Electronics makers still solder connectors and wires by hand after the reflow oven. They need an in-line gantry soldering robot that stands over the conveyor, brings a hot tip, solder wire and nitrogen to each joint from any side, and passes boards on by SMEMA signals.

The conveyor runs left to right. Its frame is 600 mm across, with a fixed front rail 50 mm wide. Boards up to 400 × 400 mm travel 220 mm above the line's steel base, with components up to 60 mm tall. The robot is bolted to that base, inside the line's guard, whose door has a safety contact. It works two shifts in flux fumes. Operators change tips and spools and set the tip's lean by hand.

This is a mid-priced machine. The maker is a small machine builder with machining, sheet-metal and welding shops. Local suppliers offer castings, extrusions, mouldings, printed parts, coatings and catalogue motion parts.

| Need | Target or limit |
|---|---|
| Volume | 150 a year |
| Soldering field | 450 along the line × 500 across × 100 mm high |
| Speed | 600 mm/s level, 300 mm/s vertical |
| Head's turn | 360°, at 600°/s |
| Load at head mount | 3 kg |
| Return to a point | within 0.05 mm |
| Tip's force on a joint | at most 8 N, board height varying by 3 mm |
| Tip's lean | 40° in all |
| Tip temperature | settable to 400 °C |
| Solder | 1 mm wire, 500 g spools, 40 mm/s |
| Gantry, with all its movement, without cables | 1,050 wide × 1,150 deep × 950 mm high |
| Mass, complete | 100 kg |
| Supply | 220 V, 300 W on average |

---

**What the conveyor fixes**

I measure depth from the front legs' faces and height from the line's base. The conveyor passes between front and rear feet, which leave 670 mm for its 600 mm frame. With the frame 10 mm behind the front feet, a 400 mm board lies between 140 and 540. The tip covers 60 to 560, so the board is reached, but the front 80 mm of travel lies over the fixed rail and in front of it.

In height the tip covers 201 to 301 mm. The board is at 220 and the tallest component ends at 280, so the raised tip clears it by 21 mm. Down at a joint, the needle clamp and the air nozzle, 24 and about 50 mm above the upright tip, must face away from tall parts.

**One driven side for the bridge**

A cross beam parallel to the line carries the X carriage. It rides front to back on two side beams. I estimate 35 kg for everything that moves in Y, with the 3 kg load, and 16 kg in X.

A screw on each side would pull the bridge evenly, but needs a second motor and synchronising. With one screw on the left, the worst case at the head is a jam, with the motor's full 590 N acting at the far end of X, 610 mm from the screw. That is 360 N m. Two ball blocks 150 mm apart take it with about 2,400 N each, against a usual static rating above 10,000 N for size 15. One screw is enough.

Dowels hold the beam square to the left saddle. On the right, slots give 1.25 mm each way, so the distance between the two rails need not be exact.

**Screws rather than long belts**

A 20-tooth, 5 mm pulley moves a belt 100 mm per turn. Even the motor's full holding torque of 2.2 N m gives only 138 N there, and one of 4,000 encoder counts is 0.025 mm, half the permitted error. A 16 × 20 ball screw gives 0.005 mm per count. At 600 mm/s it turns at 1,800 rpm, where the motor still has 0.7 N m: 2π × 0.7 / 0.020 × 0.85 ≈ 185 N. Before friction and the inertia of screw and rotor, that accelerates the bridge at 5.3 m/s², reaching full speed in about 0.11 s.

X has the same motor and a shorter screw, coupled directly, and 195 N. The Y motor is folded under its beam by a short 1:1 belt, which saves depth behind the machine.

**Legs that stay still**

The thrust pushes back on four legs. Treated as free at the top, a 60 × 60 × 5 tube 392 mm long moves 0.008 mm under its share of 195 N (FL³/3EI). A 40 × 40 × 3 tube would move 0.046 mm, nearly the whole allowance, and ring after each stop. Foot and cap are welded on, then faced so that all four legs have one height.

**Beams from extrusions, the rest from stock**

Milled from solid, the cross beam would start as a 14.5 kg bar and lose about 60% as chips. An extruded 6063 section leaves only the rail seats, a channel and holes to machine. The side bases follow the same route. The channel in the beam's web has 0.08 mm of play and keeps motor and screw in line, since the disc coupling takes only 0.15 mm.

Carriages, saddles, end blocks and most head pieces vary too much for casting tools at 150 a year. They are milled from 6061. Covers and trays are cut sheet, folded where they are not flat, and the belt guard is printed in PA12.

**Vertical axis: move little, and hold it**

The Z motor and the cover stay at one height; a slide moves, with the turning shaft, its motor and the head. With the 3 kg load that is about 6.4 kg, or 63 N. A 12 × 10 screw gives 2π × 0.25 / 0.010 × 0.86 = 135 N at 300 mm/s, leaving 72 N for friction and acceleration. A 5 mm lead would need 3,600 rpm, where a stepper has little torque left.

The load can turn the screw with 63 × 0.010 / 2π = 0.10 N m, so the motor has a power-off brake.

**Turning without winding up the leads**

A motor directly on the axis would block the one place where leads barely move. I use a hollow shaft in two 6004 bearings, with its motor beside it on a 3:1 belt. Heater lead, nitrogen hose and air hose pass down the 12 mm bore. The belt gives 0.75 N m. If all 3 kg stood 125 mm from the axis, that load alone would take about 0.65 s and 196° to reach full speed, too far to stop within 360°.

**A tip that gives way**

The iron slides 5 mm on a miniature ball guide against a soft spring. At 0.2 N/mm the spring adds 1 N at first contact and 2 N at the end. With the iron's estimated 4 N of weight, the tip presses with 5 to 6 N. The wire needle rides with the iron, so its aim holds while the iron gives way.

For the lean, a curved tongue runs in an arc centred on the tip, from −10° to 35°, and two screws clamp it. Changing the lean therefore barely moves the tip. Nitrogen is warmed in the iron and leaves in a ring round the tip.

**Feeding the wire**

A knurled 17 mm wheel and a sprung roller grip the wire. The spring's 14.9 N on a 14 mm arm becomes 20 N at the nip, 10.5 mm from the pivot. The feeder rides on the X carriage, so the 600 mm tube follows only Z, turn, lean and the iron's 5 mm of give. The wire loses about 1.3 mm of motion in the tube's bends, which the program must add after each reversal.

**Power, leads and stopping**

X, Y and Z together ask about 310 W at their shafts, some 420 W from the supply for all five drivers. The heater adds 150 W. A 600 W, 48 V supply leaves only 5% over this estimate of 570 W, so the drivers' losses must be worked out before release.

Two closed cable carriers lead to bridge and carriage. The stop button and the line's door open a safety relay, which drops two contactors, the drivers' enable and the Z brake. Polyurethane buffers stand 1 mm past the travel of X and Y, and 1 to 2 mm past that of Z.

**Assembly and service**

1. Weld and face the legs, then add the lower tie, side bases, rails and Y drive.
2. Set the bridge on, run it end to end, tighten the right side, then anchor the feet.
3. Build the Z and turning unit on the bench and hang it on the carriage with six screws.
4. Fit head, feeder, carriers and leads.

A plugged hole in the left front block admits a grease lance to the Y nut. Once the bush at its top and the hoses are out, the heater's 11 mm plug pulls up through the hollow shaft, so the turning belt can be changed. Tips come out with the sleeve nut, spools once the knob is off.

**Check against the brief**

| Target | Verdict |
|---|---|
| Volume | Met: no process needs a large series |
| Field | Met: 450 × 500 × 100 mm |
| Speeds | Met by calculation: 600 and 300 mm/s |
| Turn | Met by calculation: 360°, and 600°/s with 3 kg at 60 mm (0.15 s), not at 125 mm |
| 3 kg at head | Lift met: 135 N against 63 N; stiffness in fast moves to be tested |
| Return within 0.05 mm | To be tested |
| Tip force | 5 to 6 N estimated; to be tested |
| Lean | Met: 45° |
| Temperature | Setting met by the controller's range, 50 to 500 °C; reaching it to be tested |
| Solder | Met: 1 mm, 500 g, 50 mm/s |
| Size | Met: about 910 × 1,020 × 860 mm |
| Mass | Not shown: 90 kg is unsummed; add up all pieces against 100 kg |
| Supply | 220 V met; 300 W average to be tested |
| Mid-range price | Not costed |
| Two shifts in flux fumes | Not shown: wear parts' life and sealing to be worked out |
| SMEMA | Wired to the line socket; handshake to be tested |

Still to be changed:

- After a runaway into the Y buffers, the beam may slip on the right saddle by a few tenths of a millimetre and need resetting; a dowel in a sideways slot must be added.
- X and Y have no far-end switches and rely on the drivers' following error; switches must be added.
- The turning axis has no hard stop, only a software limit; a stop must protect the leads.
- Z, turn and feed motors have no encoders, so lost steps can go unnoticed until the next homing, and on the feed altogether; all three need encoders.
- At the left end of X, the turning head passes the light barriers by only 4 mm; they must move further away.

design.py (build123d, millimetres) builds the pieces and their assembly, and ends with product, the parts list, where each made piece names the folder of its shop programs. Its other words: bodies: what moves as one, the first standing still; joins: how the copies of a body hold; joints: a tree, each at 0 in the pose drawn; stops: copies that meet at the end of a range; couples: gears, screws, belts and cables; springs: their two ends; cables: drawn only; order: each copy with the way it comes from, and how far; show: about six seconds of the product at work; slings: cloth or cord fast to two bodies; yearly: how many are made in a year; spec: the ratings, loads, sizes and flows of such a product; drives: what moves each axis; tools: tool points with their payload. Part 1 of 5:

FILE: design.py
"""In-line gantry soldering robot: Y, X, Z and R axes, wire feeder, iron, controller and nitrogen unit."""
import math
from contextlib import contextmanager
from functools import cache

from build123d import *

UP, DOWN, RIGHT, LEFT, BACK, FRONT = (0, 0, 1), (0, 0, -1), (1, 0, 0), (-1, 0, 0), (0, 1, 0), (0, -1, 0)
CUT = Mode.SUBTRACT
PITCH = {3: 0.5, 4: 0.7, 5: 0.8, 6: 1, 8: 1.25}  # ISO coarse threads
CLEAR = {2.9: 3.4, 3: 3.4, 4: 4.5, 5: 5.5, 6: 6.6}  # ISO 273 medium
COUNTERBORE = {3: 6, 4: 8, 5: 10, 6: 11}
LEAD_IN = 0.5  # chamfer at the mouth of every seat
PRESS_FIT, SLIP_FIT = -0.02, 0.03  # reamed holes for ISO 2338 pins


# ---------------------------------------------------------------- features
def facing(at, z, x=None):
    """The place at a point whose z axis points one way."""
    return Plane(origin=at, z_dir=z, x_dir=x).location


def both(half):
    return (-half, half)


def grid(us, vs):
    return [(u, v) for u in us for v in vs]


def polar(radius, degrees):
    return radius * math.cos(math.radians(degrees)), radius * math.sin(math.radians(degrees))


def across(axis, span):
    """The sketch plane at the start of a span. Its coordinates: (y, z) for X, (x, z) for Y, (x, y) for Z."""
    low, high = sorted(span)
    return {"X": Plane.YZ.offset(low), "Y": Plane.XZ.offset(-high), "Z": Plane.XY.offset(low)}[axis]


def outline(points):
    """A sketch through corners (u, v), or (u, v, radius) where one is rounded."""
    with BuildSketch() as sketch:
        Polygon(*[p[:2] for p in points], align=None)
        for u, v, radius in [p for p in points if len(p) == 3 and p[2]]:
            fillet(sketch.vertices().sort_by_distance((u, v, 0))[0], radius)
    return sketch.sketch


def push(sketch, axis, span, mode=Mode.ADD):
    plane = across(axis, span)
    extrude(plane * sketch, amount=abs(span[1] - span[0]), dir=plane.z_dir, mode=mode)


def prism(axis, points, span, mode=Mode.ADD):
    push(outline(points), axis, span, mode)


def block(x, y, z, mode=Mode.ADD, r=0, along="Z"):
    """A box between two coordinates on each axis; r rounds the edges that run along one of them."""
    (u0, u1), (v0, v1), span = {"X": (y, z, x), "Y": (x, z, y), "Z": (x, y, z)}[along]
    prism(along, [(u0, v0, r), (u1, v0, r), (u1, v1, r), (u0, v1, r)], span, mode)


def rounds(axis, points, d, span, mode=Mode.ADD):
    with BuildSketch() as sketch:
        with Locations(*points):
            Circle(d / 2)
    push(sketch.sketch, axis, span, mode)


def holes(axis, points, d, span):
    rounds(axis, points, d, span, CUT)


def slots(axis, points, length, width, span, turn=0):
    with BuildSketch() as sketch:
        with Locations(*points):
            SlotOverall(length, width, rotation=turn)
    push(sketch.sketch, axis, span, CUT)


def turned(points, mode=Mode.ADD):
    """A body of revolution about z, from its half section (radius, z)."""
    revolve(Plane.XZ * outline(points), Axis.Z, mode=mode)


def sunk(places, d, top, bottom):
    with Locations(*[place * Pos(0, 0, (top + bottom) / 2) for place in places]):
        Cylinder(d / 2, top - bottom, mode=CUT)


def seat(at, way, d, depth):
    """A bore with its lead-in."""
    sunk([facing(at, -Vector(way))], d, 0, -depth)
    with Locations(facing(at, way) * Pos(0, 0, LEAD_IN / 2)):
        Cone(d / 2 + LEAD_IN, d / 2, LEAD_IN, mode=CUT)


def folded(axis, points, t, r, span):
    """Sheet t thick, folded square with inner radius r; the points follow the middle of its thickness."""
    ways = [(Vector(b) - Vector(a)).normalized() for a, b in zip(points, points[1:])]
    lefts = [Vector(-w.Y, w.X) * (t / 2) for w in ways]
    shifts = [lefts[0], *[a + b for a, b in zip(lefts, lefts[1:])], lefts[-1]]
    turns = [0, *[round(a.cross(b).Z) for a, b in zip(ways, ways[1:])], 0]
    left, right = [[(p[0] + side * s.X, p[1] + side * s.Y, turn and (r if turn == side else r + t)) for p, s, turn in zip(points, shifts, turns)] for side in (1, -1)]
    prism(axis, left + right[::-1], span)


class Screws:
    """Screws of one joint. The points lie on the face that is tapped; grip is the length that they clamp."""

    def __init__(self, kind, d, length, grip, way, points, frame=Pos()):
        self.kind, self.d, self.length, self.grip, self.way, self.points = kind, d, length, grip, way, points
        self.faces = [frame * facing(point, -Vector(way)) for point in points]

    def at(self, frame):
        return Screws(self.kind, self.d, self.length, self.grip, self.way, self.points, frame)


def clear(screws, sink=0):
    """Clearance holes, counterbored if a depth is given."""
    sunk(screws.faces, CLEAR[screws.d], screws.grip, 0)
    if sink:
        sunk(screws.faces, COUNTERBORE[screws.d], screws.grip + sink, screws.grip)


def tap(screws, through=0):
    """Tapped holes: through a wall, or blind with room for the tap's lead and its chips."""
    pitch = PITCH[screws.d]
    depth = through or math.ceil(2 * (screws.length - screws.grip + 1.5 * pitch)) / 2
    sunk(screws.faces, screws.d, 0, -depth)
    if not through:
        sunk(screws.faces, screws.d - pitch, -depth, -depth - 2 * pitch)


class Dowels:
    """ISO 2338 pins of one joint. The points lie on its face; the pins are pressed that way and so deep into one piece, and the other slips over them."""

    def __init__(self, d, length, deep, way, points, frame=Pos()):
        self.d, self.length, self.deep, self.way, self.points = d, length, deep, way, points
        self.faces = [frame * facing(point, -Vector(way)) for point in points]

    def at(self, frame):
        return Dowels(self.d, self.length, self.deep, self.way, self.points, frame)


def ream_tight(dowels, through=0):
    sunk(dowels.faces, dowels.d + PRESS_FIT, 0, -(through or dowels.deep + 1))


def ream_slip(dowels, through=0):
    sunk(dowels.faces, dowels.d + SLIP_FIT, through or dowels.length - dowels.deep + 1.5, 0)


# ---------------------------------------------------------------- standard parts
CAP_HEAD = {3: (5.5, 2.5), 4: (7, 3), 5: (8.5, 4), 6: (10, 5)}  # ISO 4762: head, key
BUTTON_HEAD = {3: (5.7, 1.65, 2), 4: (7.6, 2.2, 2.5), 5: (9.5, 2.75, 3), 6: (10.5, 3.3, 4)}  # ISO 7380: head, height, key
BEARINGS = {"624": (4, 13, 5), "688": (8, 16, 5), "608": (8, 22, 7), "6000": (10, 26, 8), "7001": (12, 28, 8), "6004": (20, 42, 12)}
RAIL15 = dict(w=15, h=15, waist=11, pitch=60, hole=4.5, head=7.5, sink=5.3, top=28, gap=4.3, wide=34, long=61.4, steel=39.4, holes=(26, 26), thread=4, deep=5)
RAIL12 = dict(w=12, h=8, waist=10, pitch=25, hole=3.5, head=6, sink=4.5, top=13, gap=3, wide=27, long=45.4, steel=32.4, holes=(20, 20), thread=3, deep=3.5)
RAIL9 = dict(w=9, h=6.5, waist=7.4, pitch=20, hole=3.5, head=6, sink=3.5, top=10, gap=2, wide=20, long=39.9, steel=29.9, holes=(16, 15), thread=3, deep=3)
DATUM_H, LOW_DATUM_H = 3, 1.5  # the milled edges that rails and blocks are pushed against: size 15, and the smaller ones
SCREW16 = dict(d=16, lead=20, journal=12, bearings=16, thread=11, drive=10, end=50, tail=10, tail_long=10.5, nut=28, body=35, flange=48, flats=32, pcd=38, angle=60)
SCREW12 = dict(d=12, lead=10, journal=8, bearings=14, thread=5, drive=6, end=38, tail=8, tail_long=7, nut=24, body=30, flange=40, flats=30, pcd=32, angle=45)
NUT_FLANGE = 10
SHIM_T, SHIM_BORE = 0.5, {"7001": 20, "608": 16}  # DIN 988 rings under the outer rings of a screw's fixed bearings, picked at assembly until no end play is left
NEMA23 = dict(side=56.4, long=80, tail=22, cap=46, holes=47.14, pilot=38.1, shaft=8, reach=32, flat=26, flange=5)
NEMA17 = dict(side=42.3, long=40, tail=0, holes=31, pilot=22, shaft=5, reach=24, flat=15, flange=0)
NEMA17_BRAKE = dict(NEMA17, long=48, tail=30, cap=40)
PILOT23, PILOT17 = 38.15, 22.05  # seats of the motors' pilots
HTD5 = dict(pitch=5, land=0.57, back=1.17, tooth=[(0.6, 1.9), (1.3, 1.1), (1.5, 0)], groove=(3.2, 2.16), face=11, flange=1.5, hub=8)
HTD3 = dict(pitch=3, land=0.38, back=0.8, tooth=[(0.35, 1.1), (0.8, 0.6), (0.9, 0)], groove=(2, 1.28), face=10.3, flange=1.2, hub=7.5)
BELT_W, FLAT = 9, 0.5  # FLAT: depth of the flats that set screws bear on
HOME_GAP, FLAG_H, FLAG_T = 47, 34, 1  # from a flag's foot to its sensor's seat at the home position; the flag can run 7 further
FLAG_SCREWS = Screws("button", 3, 6, FLAG_T, DOWN, [(6.5, y, 0) for y in both(4.5)])
SENSOR_SCREWS = Screws("cap", 3, 6, 3, DOWN, [(x, 0, 0) for x in both(9.5)])
SENSOR_OVER_FLAG = Pos(0, 0, HOME_GAP) * Rot(180, 0, 0)
BUFFERS = {"Y buffer": (25, 20, 6, 10), "Right buffer": (20, 20, 6, 10), "Buffer": (20, 15, 6, 10), "Long buffer": (15, 20, 4, 8)}  # diameter, length, thread, stud; Y's and X's stop a run at full speed within 6 mm
LUG_T, COUPLER = 0.8, (12, 50)
WELD_STUD, WASHER_M4 = (4, 10, 5.5, 1), (4.3, 9, 0.8)  # ISO 13918 PT: thread, length, flange, its height; ISO 7089
PUSH_IN = dict(thread=5, stub=4, hexagon=10, high=16.7, insert=15, orifice=2.5)  # push-in fitting M5 for a 4 mm hose
COUPLING_SCREWS = [(NEMA23["shaft"] / 2, 6), (SCREW16["drive"] / 2, 26)]  # radius of the shaft, place along the coupling
CARRIER_WALL, CARRIER_TAB, CLINCH_HOLE = 1.5, 24, 5.4


def key_socket(across_flats, top, depth):
    with BuildSketch() as hexagon:
        RegularPolygon(across_flats / 2, 6, major_radius=False)
    push(hexagon.sketch, "Z", (top - depth, top), CUT)


def shank(d, length):
    return [(0, -length), (0.38 * d, -length), (d / 2, 0.12 * d - length), (d / 2, 0)]


def make_screw(kind, d, length):
    with BuildPart() as screw:
        if kind == "cap":
            head, key = CAP_HEAD[d]
            turned([*shank(d, length), (head / 2, 0), (head / 2, 0.9 * d), (0.45 * head, d), (0, d)])
            key_socket(key, d, 0.55 * d)
        elif kind == "button":
            head, high, key = BUTTON_HEAD[d]
            turned([*shank(d, length), (head / 2, 0), (head / 2, 0.15 * high), (0.42 * head, 0.62 * high), (0.25 * head, high), (0, high)])
            key_socket(key, high, 0.6 * high)
        elif kind == "set":
            turned([*shank(d, length), (0, 0)])
            key_socket(d / 2, 0, min(d, length) / 2)
        elif kind == "thumb":
            turned([*shank(d, length), (1.5 * d - 0.5, 0), (1.5 * d, 0.5), (1.5 * d, 1.5 * d - 0.5), (1.5 * d - 0.5, 1.5 * d), (0, 1.5 * d)])
        else:  # pan-head tapping screw
            turned([(0, -length), (0.3, -length), (d / 2, 0.8 * d - length), (d / 2, 0), (2.75, 0), (2.75, 1.4), (1.8, 2.4), (0, 2.4)])
            block(both(1.4), both(0.35), (1.1, 2.4), CUT)
            block(both(0.35), both(1.4), (1.1, 2.4), CUT)
    return screw.part


def make_hex_nut(d, across_flats, high):
    with BuildPart() as nut:
        with BuildSketch():
            RegularPolygon(across_flats / 2, 6, major_radius=False)
            Circle(d / 2, mode=CUT)
        extrude(amount=high)
    return nut.part


def make_clinch_nut():
    with BuildPart() as nut:
        turned([(2, -0.9), (2.7, -0.9), (2.7, 0), (3.95, 0), (3.95, 2), (2, 2)])
    return nut.part


def make_standoff(d, across_flats, long, stud):
    with BuildPart() as standoff:
        with BuildSketch():
            RegularPolygon(across_flats / 2, 6, major_radius=False)
        extrude(amount=long)
        turned([*shank(d, stud), (0, 0)])
        holes("Z", [(0, 0)], d, (long - min(2.5 * d, long - 1), long))
    return standoff.part


def make_pin(d, long):
    with BuildPart() as pin:
        rounds("Z", [(0, 0)], d, (0, long))
        chamfer(pin.edges().filter_by(GeomType.CIRCLE), d / 10)
    return pin.part


def make_ring(bore, d, long):
    with BuildPart() as ring:
        turned([(bore / 2, 0), (d / 2, 0), (d / 2, long), (bore / 2, long)])
    return ring.part


def make_inner_ring(size):
    bore, outside, wide = BEARINGS[size]
    return make_ring(bore, bore + 0.32 * (outside - bore), wide)


def make_outer_ring(size):
    bore, outside, wide = BEARINGS[size]
    shield, race = (bore + 0.32 * (outside - bore)) / 2 + 0.05, (outside - 0.22 * (outside - bore)) / 2
    with BuildPart() as ring:
        turned([(shield, 0.3), (race, 0.3), (race, 0), (outside / 2, 0), (outside / 2, wide), (race, wide), (race, wide - 0.3), (shield, wide - 0.3)])
    return ring.part


def make_earth_lug(d):
    with BuildPart() as lug:  # a toothed ring with its crimp barrel toward -y
        rounds("Z", [(0, 0)], 2 * d, (0, LUG_T))
        block(both(1.5), (-d - 6, 0), (0, LUG_T))
        rounds("Y", [(0, 1.8)], 3.6, (-d - 7, -d - 1))
        holes("Z", [(0, 0)], d + 0.2, (0, LUG_T))
    return lug.part


def make_bush(bore, d, long, lips):
    """A snap bush or a grommet; its seat runs from z = 0 down, with a lip at one end or at both."""
    r = d / 2
    with BuildPart() as bush:
        turned([(bore / 2, 1.5), (r + 1.5, 1.5), (r + 1.5, 0), (r, 0), (r, -long), *[(r + 1, -long), (r, -long - 1.5)] * (lips - 1), (bore / 2, -long - 1.5 * (lips - 1))])
    return bush.part


def make_lock_nut(d, outside, high):
    with BuildPart() as nut:
        turned([(d / 2, 0), (0.7 * d, 0), (outside / 2, 1), (outside / 2, high), (d / 2, high)])
        with PolarLocations(outside / 2, 4):
            Box(2.4, 3, 2 * high, mode=CUT)
    return nut.part


def make_circlip():
    with BuildPart() as clip:
        turned([(4.8, 0), (6.6, 0), (6.6, 1), (4.8, 1)])
        block((0, 8), both(1), (0, 1), CUT)
    return clip.part


def rail_section(s, play):
    w, waist, h = s["w"] / 2 + play, s["waist"] / 2 + play, s["h"]
    half = [(w, 0), (w, 0.3 * h), (waist, 0.45 * h), (waist, 0.62 * h), (w, 0.77 * h), (w, h + play)]
    return half + [(-u, v) for u, v in half[::-1]]


def rail_holes(s, long):
    count = int((long - 12) // s["pitch"]) + 1
    return [(k - (count - 1) / 2) * s["pitch"] for k in range(count)]


def rail_screws(s, long, length):
    return Screws("cap", s["thread"], length, s["h"] - s["sink"], DOWN, [(x, 0, 0) for x in rail_holes(s, long)])


def block_screws(s, length, grip):
    return Screws("cap", s["thread"], length, grip, DOWN, [(x, y, s["top"]) for x, y in grid(*[both(pitch / 2) for pitch in s["holes"]])])


def make_rail(s, long):
    with BuildPart() as rail:
        prism("X", rail_section(s, 0), both(long / 2))
        holes("Z", [(x, 0) for x in rail_holes(s, long)], s["hole"], (0, s["h"]))
        holes("Z", [(x, 0) for x in rail_holes(s, long)], s["head"], (s["h"] - s["sink"], s["h"]))
    return rail.part


def make_ball_block(s):
    with BuildPart() as runner:
        block(both(s["steel"] / 2), both(s["wide"] / 2), (s["gap"], s["top"]))
        block(both(s["long"] / 2), both(s["wide"] / 2 - 0.5), (s["gap"], s["top"] - 0.8))  # end caps and wipers
        prism("X", rail_section(s, 0.03), both(s["long"]), CUT)
        sunk(block_screws(s, 0, 0).faces, s["thread"], 0, -s["deep"])
    return runner.part


def make_ball_screw(s, long):
    """The fixed bearing's shoulder lies on z = 0, the ball thread above it."""
    r, journal, drive, tail, neck = s["d"] / 2, s["journal"] / 2, s["drive"] / 2, s["tail"] / 2, -s["bearings"] - s["thread"]
    with BuildPart() as screw:
        turned([(0, -s["end"]), (drive - LEAD_IN, -s["end"]), (drive, LEAD_IN - s["end"]), (drive, neck), (journal, neck), (journal, 0), (r - 1, 0), (r, 1), (r, long - 1), (r - 1, long),
                (tail, long), (tail, long + s["tail_long"] - LEAD_IN), (tail - LEAD_IN, long + s["tail_long"]), (0, long + s["tail_long"])])
        block((drive - FLAT, r), both(r), (-s["end"], neck), CUT)
        if s is SCREW16:  # DIN 471 groove behind the floating bearing
            turned([(4.8, long + 8), (r, long + 8), (r, long + 9.1), (4.8, long + 9.1)], CUT)
    return screw.part


def nut_screws(s):
    return Screws("cap", 4, 16, NUT_FLANGE, UP, [(*polar(s["pcd"] / 2, a), 0) for a in (90 - s["angle"], s["angle"] - 90, 90 + s["angle"], 270 - s["angle"])])


def make_ball_nut(s):
    """The flange's seat lies on z = 0, the body above it; the flats face y."""
    with BuildPart() as nut:
        rounds("Z", [(0, 0)], s["flange"], (-NUT_FLANGE, 0))
        block(both(s["flange"]), both(s["flats"] / 2), (-NUT_FLANGE, 0), Mode.INTERSECT)
        turned([(0, 0), (s["nut"] / 2 - 0.02, 0), (s["nut"] / 2 - 0.02, s["body"] - 1), (s["nut"] / 2 - 1, s["body"]), (0, s["body"])])
        holes("Z", [(0, 0)], s["d"] + 0.4, (-NUT_FLANGE, s["body"]))
        clear(nut_screws(s))
    return nut.part


def motor_holes(s):
    return grid(both(s["holes"] / 2), both(s["holes"] / 2))


def motor_lead(s):
    return (0, -s["side"] / 2, 8 - s["long"])


def encoder_lead(s):
    return (0, -s["cap"] / 2, -s["long"] - s["tail"] / 2)


def make_motor(s):
    """The flange lies on z = 0; the tail is the encoder's or the brake's cap; the lead leaves toward -y."""
    half = s["side"] / 2
    with BuildPart() as motor:
        block(both(half), both(half), (-s["long"], 0))
        chamfer(motor.edges().filter_by(Axis.Z), 4.5)
        if s["flange"]:
            holes("Z", motor_holes(s), 5.1, (-s["flange"], 0))
            for x, y in motor_holes(s):  # room for the screw heads
                block(sorted((x - math.copysign(5, x), 2 * x)), sorted((y - math.copysign(5, y), 2 * y)), (-s["long"], -s["flange"]), CUT, r=4)
        else:
            holes("Z", motor_holes(s), 3, (-4.5, 0))
        if s["tail"]:
            rounds("Z", [(0, 0)], s["cap"], (-s["long"] - s["tail"], -s["long"]))
        rounds("Z", [(0, 0)], s["pilot"], (0, 1.6))
        holes("Z", [(0, 0)], s["shaft"] + 0.2, (-30, 1.6))
    return motor.part


def make_motor_shaft(s):
    r = s["shaft"] / 2
    with BuildPart() as shaft:
        turned([(0, -29.9), (r, -29.9), (r, s["reach"] - 0.4), (r - 0.4, s["reach"]), (0, s["reach"])])
        block((r - FLAT, r), both(r), (s["reach"] - s["flat"], s["reach"]), CUT)
    return shaft.part


def pitch_radius(s, teeth):
    return teeth * s["pitch"] / (2 * math.pi)


def belt_plane(s):
    """From a pulley's hub end to the middle of its teeth."""
    return s["hub"] + s["flange"] + s["face"] / 2


def pulley_long(s):
    return s["hub"] + 2 * s["flange"] + s["face"]


def make_pulley(s, teeth, bore, hub, set_screw, vane_screws=None):
    """The hub's end lies on z = 0; the set screw and a groove point along x."""
    tip, (groove, deep) = pitch_radius(s, teeth) - s["land"], s["groove"]
    with BuildPart() as pulley:
        rounds("Z", [(0, 0)], hub, (0, s["hub"]))
        for z in (s["hub"], pulley_long(s) - s["flange"]):
            rounds("Z", [(0, 0)], round(2 * tip + 4.6), (z, z + s["flange"]))
        with BuildSketch(Plane.XY.offset(s["hub"] + s["flange"])):
            Circle(tip)
            with PolarLocations(tip, teeth):
                RectangleRounded(2 * deep, groove, 0.3 * groove, mode=CUT)
        extrude(amount=s["face"])
        holes("Z", [(0, 0)], bore, (0, pulley_long(s)))
        holes("X", [(0, s["hub"] / 2)], set_screw, (0, hub))
        if vane_screws:
            sunk(vane_screws.faces, vane_screws.d, 0, -7)
    return pulley.part


class Belt:
    """A toothed belt from the driven pulley at the origin to the motor's on the x axis."""

    def __init__(self, s, driven, driver, teeth):
        self.s, self.teeth, self.r1, self.r2, self.centres = s, teeth, pitch_radius(s, driven), pitch_radius(s, driver), teeth * s["pitch"] / 3
        for _ in range(30):
            self.lean = math.asin((self.r1 - self.r2) / self.centres)
            self.run = (teeth * s["pitch"] - self.r1 * (math.pi + 2 * self.lean) - self.r2 * (math.pi - 2 * self.lean)) / 2
            self.centres = math.hypot(self.run, self.r1 - self.r2)
        self.motor_turn = 180 / driver * (teeth % 2)  # lays the motor pulley's grooves on the belt's teeth

    def point(self, s, h):
        """s along the pitch line from the far side of the driven pulley, h outside it."""
        half = self.teeth * self.s["pitch"] / 2
        s = (s + half) % (2 * half) - half
        wrap, side, s = self.r1 * (math.pi / 2 + self.lean), math.copysign(1, s), abs(s)
        if s < wrap:
            return -(self.r1 + h) * math.cos(s / self.r1), side * (self.r1 + h) * math.sin(s / self.r1)
        if s < wrap + self.run:
            return (self.r1 + h) * math.sin(self.lean) + (s - wrap) * math.cos(self.lean), side * ((self.r1 + h) * math.cos(self.lean) - (s - wrap) * math.sin(self.lean))
        return self.centres + (self.r2 + h) * math.cos((half - s) / self.r2), side * (self.r2 + h) * math.sin((half - s) / self.r2)


def make_belt(belt):
    s = belt.s
    tooth = [(-u, depth) for u, depth in s["tooth"][::-1]] + s["tooth"]
    r1, r2, lean = belt.r1 + s["back"], belt.r2 + s["back"], belt.lean
    a, b = (r1 * math.sin(lean), r1 * math.cos(lean)), (belt.centres + r2 * math.sin(lean), r2 * math.cos(lean))
    with BuildPart() as loop:
        with BuildSketch():
            with BuildLine():
                Line(a, b)
                ThreePointArc(b, (belt.centres + r2, 0), (b[0], -b[1]))
                Line((b[0], -b[1]), (a[0], -a[1]))
                ThreePointArc((a[0], -a[1]), (-r1, 0), a)
            make_face()
            Polygon(*[belt.point(k * s["pitch"] + u, 0.03 - s["land"] - depth) for k in range(belt.teeth) for u, depth in tooth][::-1], align=None, mode=CUT)
        extrude(amount=BELT_W / 2, both=True)
    return loop.part


def make_coupling():
    with BuildPart() as coupling:
        turned([(4, 0), (16, 0), (16, 12), (14, 12), (14, 20), (16, 20), (16, 32), (5, 32), (5, 16), (4, 16)])
        holes("X", [(0, z) for _, z in COUPLING_SCREWS], 4, (0, 16))
    return coupling.part


def make_home_sensor():
    with BuildPart() as sensor:
        prism("Y", [(-13, 0), (13, 0), (13, 3), (6.5, 3), (6.5, 17), (2.5, 17), (2.5, 6), (-2.5, 6), (-2.5, 17), (-6.5, 17), (-6.5, 3), (-13, 3)], both(3.5))
        clear(SENSOR_SCREWS)
    return sensor.part


def make_flag():
    with BuildPart() as flag:
        folded("Y", [(11, FLAG_T / 2), (0, FLAG_T / 2), (0, FLAG_H)], FLAG_T, 1, both(8))
        for side in (-1, 1):
            block(both(1), (3 * side, 9 * side), (6, FLAG_H), CUT)
        clear(FLAG_SCREWS)
    return flag.part


def buffer_stud(name, point, way):
    return Screws("stud", *BUFFERS[name][2:], 0, way, [point])


def make_buffer(d, long, stud_d, stud):
    with BuildPart() as buffer:
        turned([*shank(stud_d, stud), (d / 2, 0), (d / 2, long, 2), (0, long)])
    return buffer.part


def make_weld_stud():
    d, long, flange, high = WELD_STUD
    with BuildPart() as stud:
        turned([(0, 0), (flange / 2, 0), (flange / 2, high), (d / 2 - 0.25, high), (d / 2 - 0.25, 2), (d / 2, 2), (d / 2, long - 0.4), (d / 2 - 0.4, long), (0, long)])
    return stud.part


def make_push_in_fitting():
    s = PUSH_IN
    with BuildPart() as fitting:
        with BuildSketch():
            RegularPolygon(s["hexagon"] / 2, 6, major_radius=False)
        extrude(amount=4)
        turned([*shank(s["thread"], s["stub"]), (4.9, 0), (4.9, 14.5), (3, 14.5), (3, 15.6), (4, 15.6), (4, s["high"]), (0, s["high"])])
        holes("Z", [(0, 0)], s["orifice"], (-s["stub"], s["high"]))
        holes("Z", [(0, 0)], 4.2, (s["high"] - s["insert"], s["high"]))
    return fitting.part


def make_panel_part(thread, behind, front, bore=0):
    """A socket, button or fitting for a round hole: its threaded body below z = 0, its front as (diameter, height) steps."""
    steps = [(d / 2, z) for (d, top), (_, low) in zip(front, [(0, 0), *front]) for z in (low, top)]
    with BuildPart() as part:
        turned([(0, -behind), (thread / 2, -behind), (thread / 2, 0), *steps, (0, front[-1][1])])
        if bore:
            holes("Z", [(0, 0)], bore, (-behind, front[-1][1]))
    return part.part


def make_plug(thread):
    """Keyed cable plug; its coupling ring screws onto the socket's nose."""
    r = thread / 2
    with BuildPart() as plug:
        turned([(r, 0), (r + 2, 0), (r + 2, 10), (r - 1, 11), (r - 1, 28), (r - 3, 36), (0, 36), (0, 6), (r, 6)])
    return plug.part


def make_coupler():
    """Plug and socket of a lead, screwed together."""
    r, half = COUPLER[0] / 2, COUPLER[1] / 2
    steps = [(r - 2.5, half), (r - 1, half - 7), (r - 1, 5), (r, 5)]
    with BuildPart() as coupler:
        turned([(0, half), *steps, *[(u, -z) for u, z in steps[::-1]], (0, -half)])
    return coupler.part


def make_carrier(wide, thick, high, lower, upper, screws):
    """A closed, smooth cable carrier. It bends about y at the origin; both runs go toward +x and end in a tab."""
    with BuildPart() as carrier:
        for inset, mode in ((0, Mode.ADD), (CARRIER_WALL, CUT)):
            with BuildSketch() as band:
                for r, how in ((high / 2 - inset, Mode.ADD), (high / 2 - thick + inset, CUT)):
                    with Locations((500, 0)):
                        SlotCenterToCenter(1000, 2 * r, mode=how)
                for end, side in ((lower, Align.MAX), (upper, Align.MIN)):
                    with Locations((end, 0)):
                        Rectangle(1200, high, align=(Align.MIN, side), mode=CUT)
            push(band.sketch, "Y", both(wide / 2 - inset), mode)
        for end, z in ((lower, -high / 2), (upper, high / 2 - thick)):
            block((end, end + CARRIER_TAB), both(wide / 2), (z, z + CARRIER_WALL))
        clear(screws)
    return carrier.part


def carrier_screws(wide, thick, high, lower, upper):
    return Screws("button", 4, 6, CARRIER_WALL, DOWN, [(end + CARRIER_TAB / 2, y, z) for end, z in ((lower, -high / 2), (upper, high / 2 - thick)) for y in both(wide / 2 - 5.5)])


def earth_screws(way, *points):
    return Screws("button", 4, 6, LUG_T, way, points)


BOARD_SIZE, BOARD_T, BOARD_STANDOFF = (90, 30), 1.6, 5  # both circuit boards
BOARD_HOLES = [(x, 0) for x in both(BOARD_SIZE[0] / 2 - 4.5)]
BOARD_STUDS = Screws("stud", 3, 6, 0, DOWN, [(x, y, -BOARD_STANDOFF) for x, y in BOARD_HOLES])
BOARD_SCREWS = Screws("button", 3, 5, BOARD_T, DOWN, [(x, y, 0) for x, y in BOARD_HOLES])

# ---------------------------------------------------------------- legs and ties
LEG, LEG_WALL, LEG_X, LEG_SPAN, LEG_TOP, PLATE_T = 60, 5, 420, 770, 422, 15
LEG_LONG = LEG_TOP - 2 * PLATE_T
FACING = 1  # foot and cap are faced by so much once they are welded on, all four legs to one height
PAD_X, FOOT_LONG, CAP_LONG = (-50, LEG / 2), 100, 200  # foot and cap, from the leg's axis, +x outward
ANCHORS, ANCHOR_D = grid((-40, 20), both(40)), 9  # for M8
LEG_HOLES = (46, 150, 280)  # M6 for conveyor fittings; they also vent the weldment
TIE_Z, TIE_H, TIE_T, TIE_HALF, TIE_SLOT_X = 246, 40, 12, LEG_X + LEG // 2, 430
TIE_SCREWS = Screws("button", 5, 20, TIE_T, BACK, [(x, LEG_SPAN, TIE_Z) for x in both(TIE_SLOT_X)])
HANGER_T, BARRIER = 4, (25, 30, 32)
HANGER_SCREWS = Screws("button", 4, 10, HANGER_T, FRONT, [(x, 0, 0) for x in both(18)])
BARRIER_AT = (-46, 0, -40)  # from the leg's middle plane, on the cap's end face
BARRIER_SCREWS = Screws("button", 3, 10, HANGER_T, FRONT, [(BARRIER_AT[0], 0, BARRIER_AT[2] + z) for z in both(9)])
CAP_END = Pos(0, CAP_LONG - LEG / 2, 0)

# ---------------------------------------------------------------- side beams: +x outward, z from the base's underside
SIDE_X, SIDE_Y, SIDE_HALF, SIDE_H = 410, (LEG_SPAN + LEG) / 2, 40, 83
RIGHT_SIDE = Pos(SIDE_X, SIDE_Y, LEG_TOP)
LEFT_SIDE = Pos(-SIDE_X, SIDE_Y, LEG_TOP) * Rot(0, 0, 180)  # its +y is the machine's front
BASE_HALF, BASE_T, TROUGH_T, LIP, LIP_H, TROUGH_X = 381, 20, 11, 4, 34, 2
END_T, BEARING_END_T, COVER_T = 26, 35, 1.5
END = BASE_HALF + END_T
WINDOW_X, WINDOW_TOP = 3, 71
Y_RAIL_X, Y_RAIL_LONG, Y_BLOCKS = 12, 760, both(75)
Y_DATUM_X, Y_BLOCK_DATUM_X = Y_RAIL_X + RAIL15["w"] / 2, Y_RAIL_X + RAIL15["wide"] / 2
Y_AT, Y_RANGE = 115, (-135, 365)  # the carriages stand this far ahead of the beams' middle
Y_AXIS = (-17, 36)  # ball screw
CARRIAGE_HALF, CARRIAGE_LONG, CARRIAGE_FLOOR, EDGE_T, EDGE_TOP = 37.5, 220, 76, 8, 87
CARRIAGE_Z = BASE_T + RAIL15["top"]
NUT_BLOCK = dict(face=25, back=22, half=18, long=SCREW16["body"])
SADDLE_T, POST_X, POST_T = 18, 262, 15
SADDLE_TOP = EDGE_TOP + SADDLE_T
Y_RAIL = facing((Y_RAIL_X, 0, BASE_T), UP, BACK)
Y_RAIL_SCREWS = rail_screws(RAIL15, Y_RAIL_LONG, 20)
CAP_SCREWS = Screws("cap", 6, 16, 5, DOWN, [(x, end * y, 0) for end in (-1, 1) for x, y in grid(both(29), (230, 342))])  # from inside the beam
CAP_DOWELS = Dowels(6, 16, 10, DOWN, [(0, end * y, 0) for end in (-1, 1) for y in (235, 330)])
END_Z, END_XS = TROUGH_T / 2, (-25, -2, 11, 29)
END_SCREWS = Screws("cap", 4, 30, 21, FRONT, [(x, BASE_HALF, END_Z) for x in END_XS])
END_DOWELS = {end: Dowels(4, 12, 7, (0, -end, 0), [(x, end * BASE_HALF, z) for x, z in ((-34, END_Z), (20, 12))]) for end in (-1, 1)}
FRONT_END_SCREWS = Screws("cap", 4, 30, 21, FRONT, END_SCREWS.points[:2])
SENSOR_PLATE_T = 3
SENSOR_PLATE_SCREWS = Screws("button", 4, 35, END_T + SENSOR_PLATE_T, FRONT, END_SCREWS.points[2:])
REAR_END_SCREWS = Screws("cap", 4, 30, 21, BACK, [(x, -BASE_HALF, END_Z) for x in END_XS])
TONGUE_LONG, TONGUE_T = 16, 12
TONGUE_SCREWS = Screws("cap", 4, 20, TONGUE_T, DOWN, [(x, 9 - BASE_HALF, TROUGH_T) for x in (-18, -9)])
GREASE_PLUG = Screws("button", 5, 8, 0, FRONT, [(-27, END, 19)])  # a grease lance reaches the nut through its hole
FITTING_HOLES = Screws("cap", 3, 4, 0, RIGHT, [(-SIDE_HALF, y, z) for y, z in grid((END - 14, END - 5), (6, 15))])  # spare
BRACKET_YS, BRACKET_T, BRACKET_W = (-320, 0, 320), 2.5, 34
OUTER_POINTS = [(SIDE_HALF, y + dy, BASE_T / 2) for y in BRACKET_YS for dy in both(10)]
OUTER_SCREWS = Screws("button", 4, 8, COVER_T, LEFT, OUTER_POINTS)
BRACKET_SCREWS = Screws("button", 4, 10, COVER_T + BRACKET_T, LEFT, OUTER_POINTS)
COVER_TOP, INNER_COVER_Z, COVER_SCREW_Y, UPPER_TIE_T, UPPER_TIE_Z = SIDE_H - 2, 26, BASE_HALF + 14, 2.5, (20, 70)
LIP_SCREWS = Screws("button", 3, 5, COVER_T, RIGHT, [(-SIDE_HALF, y, 30) for y in (-200, 0, 200)])
UPPER_TIE_SCREWS = Screws("button", 4, 6, 0, UP, [(x, BASE_HALF + 11, UPPER_TIE_Z[0]) for x in (-170, 0, 170)])  # for the tie mounts of the leads that run under it
TOP_HALF, TOP_T = 28, 2.5


def inner_screws(end, tie=0):
    return Screws("button", 4, 10 if tie else 8, COVER_T + tie, RIGHT, [(-SIDE_HALF, end * COVER_SCREW_Y, z) for z in (35, 55)])


def top_screws(end):
    return Screws("button", 3, 6, TOP_T, DOWN, [(x, end * COVER_SCREW_Y, SIDE_H) for x in both(18)])


Y_BLOCK_SCREWS = block_screws(RAIL15, 25, 20.5)
Y_NUT = facing((Y_AXIS[0], -12, Y_AXIS[1]), BACK, UP)  # on the carriage
SADDLE_SCREWS = Screws("cap", 4, 20, SADDLE_T - 4.5, DOWN, [(x, y, EDGE_TOP) for x, y in grid(both(CARRIAGE_HALF - EDGE_T / 2), (-95, 0, 95))])
SADDLE_DOWELS = Dowels(4, 12, 7, DOWN, [(side * (CARRIAGE_HALF - EDGE_T / 2), side * 80, EDGE_TOP) for side in (-1, 1)])
Y_FLAG = facing((20, CARRIAGE_LONG / 2, 59), BACK, LEFT)
Y_SENSOR = Pos(0, Y_AT - Y_RANGE[0], 0) * Y_FLAG * SENSOR_OVER_FLAG
# Both carriages meet their buffers together, so that a stop leaves the bridge square; the right side is the lighter, and has the softer pair
Y_BUFFERS, RIGHT_BUFFERS = [[buffer_stud(name, (Y_AXIS[0], end * BASE_HALF, 63), (0, end, 0)) for end in (1, -1)] for name in ("Y buffer", "Right buffer")]
Y_PLATE_Y, Y_PLATE_T = -BASE_HALF - BEARING_END_T, 10
Y_BELT, Y_BELT_ANGLE = Belt(HTD5, 20, 20, 63), 249  # the motor hangs below and inboard of the screw
Y_SCREW = facing((Y_AXIS[0], Y_PLATE_Y + SCREW16["bearings"], Y_AXIS[1]), BACK, RIGHT) * Rot(0, 0, -Y_BELT_ANGLE)
Y_SCREW_LONG = BASE_HALF + 1 - Y_PLATE_Y - SCREW16["bearings"]
Y_MOTOR_AT = tuple(a + b for a, b in zip(Y_AXIS, polar(Y_BELT.centres, Y_BELT_ANGLE)))
Y_MOTOR = facing((Y_MOTOR_AT[0], Y_PLATE_Y, Y_MOTOR_AT[1]), FRONT, LEFT)
Y_PULLEY = Y_SCREW * Pos(0, 0, -SCREW16["bearings"] - SCREW16["thread"]) * Rot(180, 0, 0)
Y_BOX_X, Y_BOX_Z, Y_BOX_TOP = (-98.5, SIDE_HALF), (-97, -17), 70
Y_PLATE = [(Y_BOX_X[1], Y_BOX_Z[0], 3), (Y_BOX_X[1], Y_BOX_TOP, 3), (-SIDE_HALF - 2, Y_BOX_TOP, 3), (-SIDE_HALF - 2, 36, 8), (-64, Y_BOX_Z[1], 8), (Y_BOX_X[0], Y_BOX_Z[1], 3), (Y_BOX_X[0], Y_BOX_Z[0], 3)]
Y_PLATE_SCREWS = Screws("cap", 5, 16, Y_PLATE_T - 5.5, BACK, [(Y_AXIS[0] + x, Y_PLATE_Y, Y_AXIS[1] + z) for x, z in grid(both(15), both(20))])
Y_MOTOR_SCREWS = Screws("cap", 4, 20, Y_PLATE_T + NEMA23["flange"], DOWN, [(x, y, -NEMA23["flange"]) for x, y in motor_holes(NEMA23)])
GUARD_Y, GUARD_DEEP, GUARD_WALL = Y_PLATE_Y - Y_PLATE_T, 74, 2
GUARD_REAR = GUARD_Y - GUARD_DEEP
GUARD_SCREWS = Screws("cap", 4, 16, 8, BACK, [(x, GUARD_Y, z) for x, z in ((Y_AXIS[0], 63), (-91.5, -24), (-91.5, -90))])
RISER_Y = GUARD_Y - 40  # where the cables rise inside the guard
SOCKET_PANEL_T, SOCKET_PANEL_X, SOCKET_PANEL_Z, SOCKET_X = 2, -11, (Y_BOX_Z[0] + GUARD_WALL + 0.3, Y_BOX_TOP - GUARD_WALL - 0.3), 22
SOCKET_PANEL_SCREWS = Screws("button", 4, 10, SOCKET_PANEL_T, LEFT, [(SIDE_HALF, GUARD_Y + Y_PLATE_T / 2, z) for z in (-82, -24, 34)])
BASE_SOCKETS = [facing((SOCKET_X, GUARD_REAR, 32 * k - 78), FRONT) for k in range(5)]  # X and Y motors, their encoders, signals, head motors, heater
BASE_GAS = [facing((-1, GUARD_REAR, z), FRONT) for z in (34, 2)]  # nitrogen, air
JUNCTION = facing((22, GUARD_Y - BOARD_STANDOFF, -30), FRONT, UP)
JUNCTION_PLUGS = {"signals": (29, 0), "Z unit": (17, 0), "X home": (7, 6.5), "Y home": (7, -6.5), **{f"barrier {k + 1}": at for k, at in enumerate(grid((-2, -11), both(6.5)))}}
PLATE_EARTHS = earth_screws(BACK, *[(24, GUARD_Y, z) for z in (-86, 46, 60)])  # from the motor socket, to the right beam, to the bridge
RIGHT_EARTH = earth_screws(FRONT, (-24, END, 30))
Y_LEAD_HOLE, Y_SENSOR_HOLE = (-73, -27), (33, 25)
HOOD_DEEP, HOOD_X = 110, -22
HOOD_SCREWS = Screws("button", 3, 8, COVER_T, RIGHT, [(Y_BOX_X[0], Y_PLATE_Y - Y_PLATE_T / 2, z) for z in (-80, -40)])
TRAY_Z, TRAY_X, TRAY_HALF, TRAY_LIP, TRAY_Y = 114, 1, 40, 7, both(338)  # TRAY_Z: the top of its floor
Y_CARRIER = dict(wide=74, thick=38, high=196, lower=243, upper=333)
Y_CARRIER_AT = facing((TRAY_X, 208, TRAY_Z + Y_CARRIER["high"] / 2), UP, FRONT)
Y_CARRIER_SCREWS = carrier_screws(**Y_CARRIER)


def make_leg(rear):
    with BuildPart() as leg:
        block(both(LEG / 2), both(LEG / 2), (0, LEG_LONG), r=LEG_WALL + 1)
        block(both(LEG / 2 - LEG_WALL), both(LEG / 2 - LEG_WALL), (0, LEG_LONG), CUT, r=1)
        holes("X", [(0, z - PLATE_T) for z in LEG_HOLES], 6, (-LEG / 2, 0))
        if rear:
            holes("Y", [(TIE_SLOT_X - LEG_X, TIE_Z - PLATE_T)], TIE_SCREWS.d, both(LEG / 2))
    return leg.part


def make_foot(stock=0):
    with BuildPart() as foot:
        block(PAD_X, both(FOOT_LONG / 2), (-stock, PLATE_T))
        chamfer(foot.edges().filter_by(Axis.Z), 3)
        holes("Z", ANCHORS, ANCHOR_D, (-stock, PLATE_T))
    return foot.part


def make_leg_cap(blank=False):
    beam = Pos(0, LEG_SPAN / 2, PLATE_T / 2)
    with BuildPart() as cap:
        block(both(SIDE_HALF), (-LEG / 2, CAP_LONG - LEG / 2), (-PLATE_T / 2, PLATE_T / 2 + FACING * blank))
        chamfer(cap.edges().filter_by(Axis.Z), 2)
        if not blank:
            tap(CAP_SCREWS.at(beam), through=PLATE_T)
            ream_tight(CAP_DOWELS.at(beam), through=PLATE_T)
            tap(HANGER_SCREWS.at(CAP_END))
    return cap.part


def make_lower_tie():
    with BuildPart() as tie:
        block(both(TIE_HALF), both(TIE_H / 2), (0, TIE_T))
        slots("Z", [(x, 0) for x in both(TIE_SLOT_X)], 17, 6, (0, TIE_T))
    return tie.part


def make_upper_tie():
    half, t, (low, high) = SIDE_X - SIDE_HALF - COVER_T, UPPER_TIE_T, UPPER_TIE_Z
    with BuildPart() as tie:  # in the right beam's y and z; a channel, open to the rear
        folded("X", [(END, low + t / 2), (BASE_HALF + t / 2, low + t / 2), (BASE_HALF + t / 2, high - t / 2), (END, high - t / 2)], t, t, both(half - 3 * t))
        folded("Z", [(t / 2 - half, END), (t / 2 - half, BASE_HALF + t / 2), (half - t / 2, BASE_HALF + t / 2), (half - t / 2, END)], t, t, (low + 3 * t, high - 3 * t))
        holes("X", [p[1:] for p in inner_screws(1).points], CLEAR[4], both(half))
        tap(UPPER_TIE_SCREWS, through=t)
    return tie.part


def make_hanger():
    (x, _, z), middle = BARRIER_AT, SIDE_X - LEG_X
    inner, outer = middle - 24, middle + 24
    with BuildPart() as hanger:
        prism("Y", [(outer, 6, 2), (inner, 6, 2), (inner, -7, 2), (-2, -7, 2), (-2, z + 6, 2), (x + 8, z + 6, 2), (x + 8, z + 15, 2), (x - 8, z + 15, 2),
                    (x - 8, z - 15, 2), (x + 8, z - 15, 2), (x + 8, z - 6, 2), (7, z - 6, 2), (7, -7, 2), (outer, -7, 2)], (0, HANGER_T))
        clear(HANGER_SCREWS.at(Pos(middle, 0, 0)))
        clear(BARRIER_SCREWS)
    return hanger.part


def make_light_barrier():
    wide, deep, high = BARRIER
    with BuildPart() as barrier:
        block(both(wide / 2), (-deep, 0), both(high / 2), r=1.5, along="Y")
        slots("Y", [(0, 0)], 14, 4, (-deep, 8 - deep), 90)  # indicator and trimmer
        holes("Z", [(0, -deep / 2)], 12, (-high / 2, 1 - high / 2))  # the lens looks down on the boards
        sunk(BARRIER_SCREWS.at(Pos(*BARRIER_AT).inverse()).faces, 3, 0, -7)
    return barrier.part


def base_section(stock=0):
    rib = [(Y_DATUM_X + 3.5, BASE_T - 1), (Y_DATUM_X + 3.5, BASE_T + DATUM_H), (Y_DATUM_X - stock, BASE_T + DATUM_H), (Y_DATUM_X - stock, BASE_T + stock)]
    return [(-SIDE_HALF, 0, 0.5), (SIDE_HALF, 0, 0.5), (SIDE_HALF, BASE_T - 1, 0.5), *rib, (TROUGH_X, BASE_T + stock),
            (TROUGH_X, TROUGH_T, 1), (LIP - SIDE_HALF, TROUGH_T, 1), (LIP - SIDE_HALF, LIP_H, 0.5), (-SIDE_HALF, LIP_H, 0.5)]


def make_side_base():
    with BuildPart() as base:
        prism("Y", base_section(), both(BASE_HALF))
        tap(Y_RAIL_SCREWS.at(Y_RAIL))
        clear(CAP_SCREWS, BASE_T)
        ream_slip(CAP_DOWELS)
        for dowels in END_DOWELS.values():
            ream_tight(dowels)
        tap(TONGUE_SCREWS, through=TROUGH_T)
        for screws in (END_SCREWS, REAR_END_SCREWS, OUTER_SCREWS):
            tap(screws)
        tap(LIP_SCREWS, through=LIP)
    return base.part


def end_block(end, thick, window):
    """What the four end blocks share; end is the side of the base's middle that it stands on."""
    corners = [(SIDE_HALF, BASE_T - 1), (WINDOW_X, BASE_T - 1, 3.5), (WINDOW_X, WINDOW_TOP, 3.5), (SIDE_HALF - 4, WINDOW_TOP), (SIDE_HALF - 4, SIDE_H)] if window else [(SIDE_HALF, SIDE_H)]
    prism("Y", [(-SIDE_HALF, SIDE_H), (-SIDE_HALF, 0), (SIDE_HALF, 0), *corners], (end * BASE_HALF, end * (BASE_HALF + thick)))
    tap(inner_screws(end))
    tap(top_screws(end))


def make_left_front_block():
    with BuildPart() as piece:
        end_block(1, END_T, True)
        seat((Y_AXIS[0], BASE_HALF, Y_AXIS[1]), BACK, BEARINGS["6000"][1], 12.5)
        clear(FRONT_END_SCREWS, END_T)
        ream_slip(END_DOWELS[1])
        clear(SENSOR_PLATE_SCREWS)
        tap(FITTING_HOLES)
        tap(GREASE_PLUG, through=END_T)
        tap(Y_BUFFERS[0])
    return piece.part


def make_left_rear_block():
    with BuildPart() as piece:
        end_block(-1, BEARING_END_T, False)
        seat((Y_AXIS[0], Y_PLATE_Y, Y_AXIS[1]), BACK, BEARINGS["7001"][1], SCREW16["bearings"] + SHIM_T)
        holes("Y", [Y_AXIS], 24, (Y_PLATE_Y, -BASE_HALF))
        holes("Y", [Y_SENSOR_HOLE], 6.6, (Y_PLATE_Y, -BASE_HALF))
        clear(REAR_END_SCREWS, END_T)
        ream_slip(END_DOWELS[-1])
        tap(Y_PLATE_SCREWS)
        tap(Y_BUFFERS[1])
    return piece.part


def make_right_front_block():
    with BuildPart() as piece:
        end_block(-1, END_T, True)
        block((-33, -1), (-BASE_HALF, TONGUE_LONG - BASE_HALF), (TROUGH_T, TROUGH_T + TONGUE_T))  # lies in the base's trough
        clear(TONGUE_SCREWS)
        tap(RIGHT_BUFFERS[1])
    return piece.part


def make_right_rear_block():
    with BuildPart() as piece:
        end_block(1, END_T, False)
        clear(END_SCREWS, END_T)
        ream_slip(END_DOWELS[1])
        tap(RIGHT_EARTH)
        tap(RIGHT_BUFFERS[0])
    return piece.part


def make_sensor_plate():
    span = (END, END + SENSOR_PLATE_T)
    with BuildPart() as plate:
        block((6.5, 33.5), span, (1, 65), r=1.5, along="Y")
        for x in (13, 23):  # the sensor's lead is tied to these
            block((x - 2, x + 2), span, (60, WINDOW_TOP - 0.5), r=1, along="Y")
        clear(SENSOR_PLATE_SCREWS)
        tap(SENSOR_SCREWS.at(Y_SENSOR), through=SENSOR_PLATE_T)
    return plate.part


def make_outer_cover():
    with BuildPart() as cover:
        block((SIDE_HALF, SIDE_HALF + COVER_T), both(END), (2, COVER_TOP), r=1, along="X")
        clear(OUTER_SCREWS)
    return cover.part


def make_inner_cover():
    with BuildPart() as cover:
        block((-SIDE_HALF - COVER_T, -SIDE_HALF), both(END), (INNER_COVER_Z, COVER_TOP), r=1, along="X")
        for end in (-1, 1):
            block((-SIDE_HALF - COVER_T, -SIDE_HALF), (end * BASE_HALF, end * (END + 5)), (UPPER_TIE_Z[1], SIDE_H), CUT, r=1, along="X")
        for screws in (inner_screws(1), inner_screws(-1), LIP_SCREWS):
            clear(screws)
    return cover.part


def make_top_cover():
    with BuildPart() as cover:  # it draws out to the front, between carriage and saddle
        block(both(TOP_HALF), both(END), (SIDE_H, SIDE_H + TOP_T), r=1)
        clear(top_screws(1))
        clear(top_screws(-1))
    return cover.part


def nut_block_screws(grip, length):
    return Screws("cap", 4, length, grip, LEFT, [(NUT_BLOCK["face"], y, z) for y, z in grid(both(8), (17, 29))])


Y_NUT_BLOCK_SCREWS = nut_block_screws(9.5, 16)


def make_nut_block():
    with BuildPart() as piece:  # in the nut's coordinates
        block((-NUT_BLOCK["back"], NUT_BLOCK["face"]), both(NUT_BLOCK["half"]), (0, NUT_BLOCK["long"]), r=1.5)
        seat((0, 0, 0), UP, SCREW16["nut"], NUT_BLOCK["long"])
        tap(nut_screws(SCREW16))
        tap(Y_NUT_BLOCK_SCREWS)
    return piece.part


def make_y_carriage():
    inner = CARRIAGE_HALF - EDGE_T
    with BuildPart() as carriage:
        block(both(CARRIAGE_HALF), both(CARRIAGE_LONG / 2), (CARRIAGE_Z, EDGE_TOP))
        block((Y_BLOCK_DATUM_X, CARRIAGE_HALF), both(CARRIAGE_LONG / 2), (CARRIAGE_Z - DATUM_H, CARRIAGE_Z))
        block(both(inner), both(CARRIAGE_LONG), (CARRIAGE_FLOOR, EDGE_TOP), CUT)
        block(both(SIDE_HALF), both(30), (CARRIAGE_Z - DATUM_H, Y_AXIS[1] + NUT_BLOCK["face"]), CUT)  # room for the nut
        for y in Y_BLOCKS:
            clear(Y_BLOCK_SCREWS.at(Pos(0, y, 0) * Y_RAIL), 8)
        clear(Y_NUT_BLOCK_SCREWS.at(Y_NUT), 6)
        tap(SADDLE_SCREWS)
        ream_tight(SADDLE_DOWELS)
        tap(FLAG_SCREWS.at(Y_FLAG))
    return carriage.part

def make_y_motor_plate():
    span = (GUARD_Y, Y_PLATE_Y)
    with BuildPart() as plate:  # it also retains the screw's bearings
        prism("Y", Y_PLATE, span)
        holes("Y", [Y_AXIS], 24, span)
        slots("Y", [Y_LEAD_HOLE], 24, 13, span)
        holes("Y", [Y_SENSOR_HOLE], 6.6, span)
        slots("Y", [Y_MOTOR_AT], NEMA23["pilot"] + 4, NEMA23["pilot"] + 0.4, span, Y_BELT_ANGLE)  # the motor slides to tighten the belt
        slots("Y", [(Y_MOTOR_AT[0] + x, Y_MOTOR_AT[1] + z) for x, z in motor_holes(NEMA23)], 8, CLEAR[4], span, Y_BELT_ANGLE)
        clear(Y_PLATE_SCREWS, Y_PLATE_T)
        for screws in (GUARD_SCREWS, PLATE_EARTHS, BOARD_STUDS.at(JUNCTION)):
            tap(screws, through=Y_PLATE_T)
        tap(HOOD_SCREWS)
        tap(SOCKET_PANEL_SCREWS)
    return plate.part


def make_belt_guard():
    bosses, low, high = [(x, z) for x, _, z in GUARD_SCREWS.points], Y_BOX_Z[0], Y_BOX_TOP
    with BuildPart() as guard:  # it draws off inboard
        prism("Y", Y_PLATE, (GUARD_REAR, GUARD_Y))
        push(offset(outline(Y_PLATE), -GUARD_WALL, mode=Mode.PRIVATE), "Y", (GUARD_REAR + GUARD_WALL, GUARD_Y), CUT)
        block((SOCKET_PANEL_X - 0.3, SIDE_HALF), (GUARD_REAR, GUARD_Y), (low + GUARD_WALL, high - GUARD_WALL), CUT)
        rounds("Y", bosses[1:], 12.5, (GUARD_REAR, GUARD_Y))
        rounds("Y", bosses[:1], 12.5, (GUARD_Y - GUARD_SCREWS.grip, GUARD_Y))
        clear(GUARD_SCREWS, GUARD_DEEP)
        block((-34, SIDE_HALF + 5), (RISER_Y - 5, RISER_Y + 5), (high - GUARD_WALL, high), CUT, r=4)  # the cables leave for the tray
    return guard.part


def make_socket_panel():
    t = SOCKET_PANEL_T
    with BuildPart() as panel:  # bare metal: it earths the sockets' shells and the cables' screens
        folded("Z", [(SIDE_HALF + t / 2, Y_PLATE_Y), (SIDE_HALF + t / 2, GUARD_REAR + t / 2), (SOCKET_PANEL_X, GUARD_REAR + t / 2)], t, t, SOCKET_PANEL_Z)
        sunk(BASE_SOCKETS, 20.4, 0, -t)
        sunk(BASE_GAS, 12.4, 0, -t)
        clear(SOCKET_PANEL_SCREWS)
    return panel.part


def make_motor_hood():
    t, front, (low, high), side = COVER_T, Y_PLATE_Y + HOOD_DEEP, Y_BOX_Z, Y_BOX_X[0] - COVER_T / 2
    with BuildPart() as hood:
        folded("Z", [(HOOD_X, front), (side, front), (side, GUARD_Y)], t, t, (low + 2 * t, high - 2 * t))
        folded("X", [(Y_PLATE_Y + 30, low - t / 2), (front, low - t / 2), (front, high + t / 2), (Y_PLATE_Y + 30, high + t / 2)], t, t, (Y_BOX_X[0] + 2 * t, HOOD_X))
        block((-36, HOOD_X), (GUARD_Y, front + t), (high - t, high + t), CUT)  # clears the leg cap
        clear(HOOD_SCREWS)
    return hood.part


def make_tray_bracket():
    x, z = SIDE_HALF + COVER_T + BRACKET_T / 2, TRAY_Z - COVER_T - BRACKET_T / 2
    with BuildPart() as bracket:
        folded("Y", [(x, 2), (x, z), (TRAY_X - TRAY_HALF + 4, z)], BRACKET_T, BRACKET_T, both(BRACKET_W / 2))
        clear(BRACKET_SCREWS)
    return bracket.part


def make_y_tray():
    x0, x1, z = TRAY_X - TRAY_HALF + COVER_T / 2, TRAY_X + TRAY_HALF - COVER_T / 2, TRAY_Z - COVER_T / 2
    with BuildPart() as tray:
        folded("Y", [(x0, z + TRAY_LIP), (x0, z), (x1, z), (x1, z + TRAY_LIP)], COVER_T, 1, TRAY_Y)
        sunk(Y_CARRIER_SCREWS.at(Y_CARRIER_AT).faces[:2], CLINCH_HOLE, 0, -COVER_T)
    return tray.part


# ---------------------------------------------------------------- cross beam: origin in the middle of its cover's face
BEAM_Y, BEAM_Z, BEAM_HALF, BEAM_H, BEAM_DEEP, END_PLATE_T = 310, 614, 368, 58, 94, 12
BRIDGE = Pos(0, BEAM_Y, BEAM_Z)
BEAM_END = BEAM_HALF - END_PLATE_T
SEAT_Y, RIB_Z, WEB_Y, ROOF_Y, ROOF_T, VOID = 54, 29, 86, 29, 3, ((66, 86), (36, 48))
CHANNEL_Y, SUPPORT_HALF, CHANNEL_PLAY = WEB_Y + 2, 19.5, 0.08  # a milled channel in the web keeps the motor and the fixed bearings in line
FOOT_Z, FOOT_Y = LEG_TOP + SADDLE_TOP - BEAM_Z, 34  # the saddles' top, and the front of what stands on it
X_AT, X_RANGE = -233, (0, 450)
X_RAIL_X, X_RAIL_Z, X_RAIL_LONG, X_BLOCKS, X_AXIS_Y = 55, 37.5, 598, (-205, -142), 57
X_DATUM_Z, X_BLOCK_DATUM_Z = X_RAIL_Z + RAIL15["w"] / 2, X_RAIL_Z - RAIL15["wide"] / 2
X_RAILS = [facing((X_RAIL_X, SEAT_Y, z), FRONT, RIGHT) for z in both(X_RAIL_Z)]
X_RAIL_SCREWS = rail_screws(RAIL15, X_RAIL_LONG, 16)
X_BLOCK_PLACES = [rail * Pos(x - X_RAIL_X, 0, 0) for rail in X_RAILS for x in X_BLOCKS]
X_PLATE_T, X_PLATE_X, X_PLATE_H, EAR_Z, Z_HALF, GAP = 12, (-340, -110), 56, (61, 71), 58, 2
X_PLATE_Y = (SEAT_Y - RAIL15["top"] - X_PLATE_T, SEAT_Y - RAIL15["top"])
X_BLOCK_SCREWS = block_screws(RAIL15, 12, X_PLATE_T - 4.5)
X_NUT = facing((-115, X_AXIS_Y, 0), LEFT, FRONT)
X_NUT_BLOCK_SCREWS = nut_block_screws(13.5, 20)
X_MOTOR_X, X_MOTOR_PLATE_T, X_SUPPORT, RETAINER_T = -252, 10, (-184, -162), 4
X_MOTOR = facing((X_MOTOR_X, X_AXIS_Y, 0), RIGHT, UP)
X_SCREW = facing((X_SUPPORT[0] + SCREW16["bearings"], X_AXIS_Y, 0), RIGHT, FRONT)
X_SCREW_LONG = BEAM_END - 1 - X_SUPPORT[0] - SCREW16["bearings"]
X_COUPLING = X_SCREW * Pos(0, 0, -SCREW16["end"] - 17)
X_MOTOR_SCREWS = Screws("cap", 4, 12, NEMA23["flange"], UP, [(x, y, 0) for x, y in motor_holes(NEMA23)])
X_MOTOR_PLATE_SCREWS = Screws("cap", 4, 16, BEAM_DEEP - CHANNEL_Y, FRONT, [(X_MOTOR_X + X_MOTOR_PLATE_T / 2, CHANNEL_Y, z) for z in both(14)])
SUPPORT_SCREWS = Screws("cap", 5, 16, BEAM_DEEP - CHANNEL_Y, FRONT, [(sum(X_SUPPORT) / 2 + 4, CHANNEL_Y, z) for z in both(12)])
RETAINER_SCREWS = Screws("cap", 3, 10, RETAINER_T, RIGHT, [(X_SUPPORT[0], X_AXIS_Y + y, z) for y, z in grid(both(14.5), both(14.5))])
X_FLAG = facing((HOME_GAP - BEAM_END, sum(X_PLATE_Y) / 2 - 5, 0), LEFT, BACK)
X_SENSOR = X_FLAG * SENSOR_OVER_FLAG
X_LEAD_HOLES, X_LEAD_D = [(X_MOTOR_X + lead(NEMA23)[2], 0) for lead in (motor_lead, encoder_lead)], COUPLER[0] + 1.5
LEAD_BUSH_D = 15
POST_SCREWS = Screws("cap", 5, 50, 40.5, UP, [(x, y, -BEAM_H) for x, y in grid(both(POST_X), (60, 80))])
END_FOOT_SCREWS = Screws("cap", 5, 20, SADDLE_T - 6.5, UP, [(x, y, FOOT_Z) for x, y in grid(both(BEAM_END + END_PLATE_T / 2), (44, 84))])
# Dowels hold the beam square to the left carriage. On the right saddle it stands in slots, which take up the gauge of the two Y rails
FOOT_DOWELS = Dowels(4, 12, 7, DOWN, [(-POST_X, 46, FOOT_Z), (-BEAM_END - END_PLATE_T / 2, 64, FOOT_Z)])
POST_DOWELS = Dowels(4, 12, 7, DOWN, [(x, 70, -BEAM_H) for x in both(POST_X)])
GAUGE_PLAY = 1
BEAM_COVER_LIP = 12
BEAM_COVER_SCREWS = Screws("button", 3, 8, COVER_T, BACK, [(x, COVER_T, z) for x, z in grid(both(BEAM_END + END_PLATE_T / 2), (-46, 0, 46))])
SPACER_SCREWS = Screws("cap", 5, 35, X_PLATE_Y[1] + GAP, FRONT, [(X_AT + x, -GAP, z) for x, z in grid((-50, 0, 50), both(sum(EAR_Z) / 2))])
ARM_DOWELS = Dowels(4, 28, 22, FRONT, [(X_AT - 13, X_PLATE_Y[0], z) for z in both(sum(EAR_Z) / 2)])  # through each arm, into carriage and Z back plate
BEAM_EARTH = earth_screws(FRONT, (-270, BEAM_DEEP, 42), (-240, BEAM_DEEP, 42))  # from the base, to the Z unit
X_TRAY_T, CARRIER_BRACKET_T = 2, 3
Y_BRACKET_SCREWS = Screws("button", 5, 10, CARRIER_BRACKET_T, FRONT, [(x, BEAM_DEEP, z) for x, z in grid((-338, -310), both(42))])
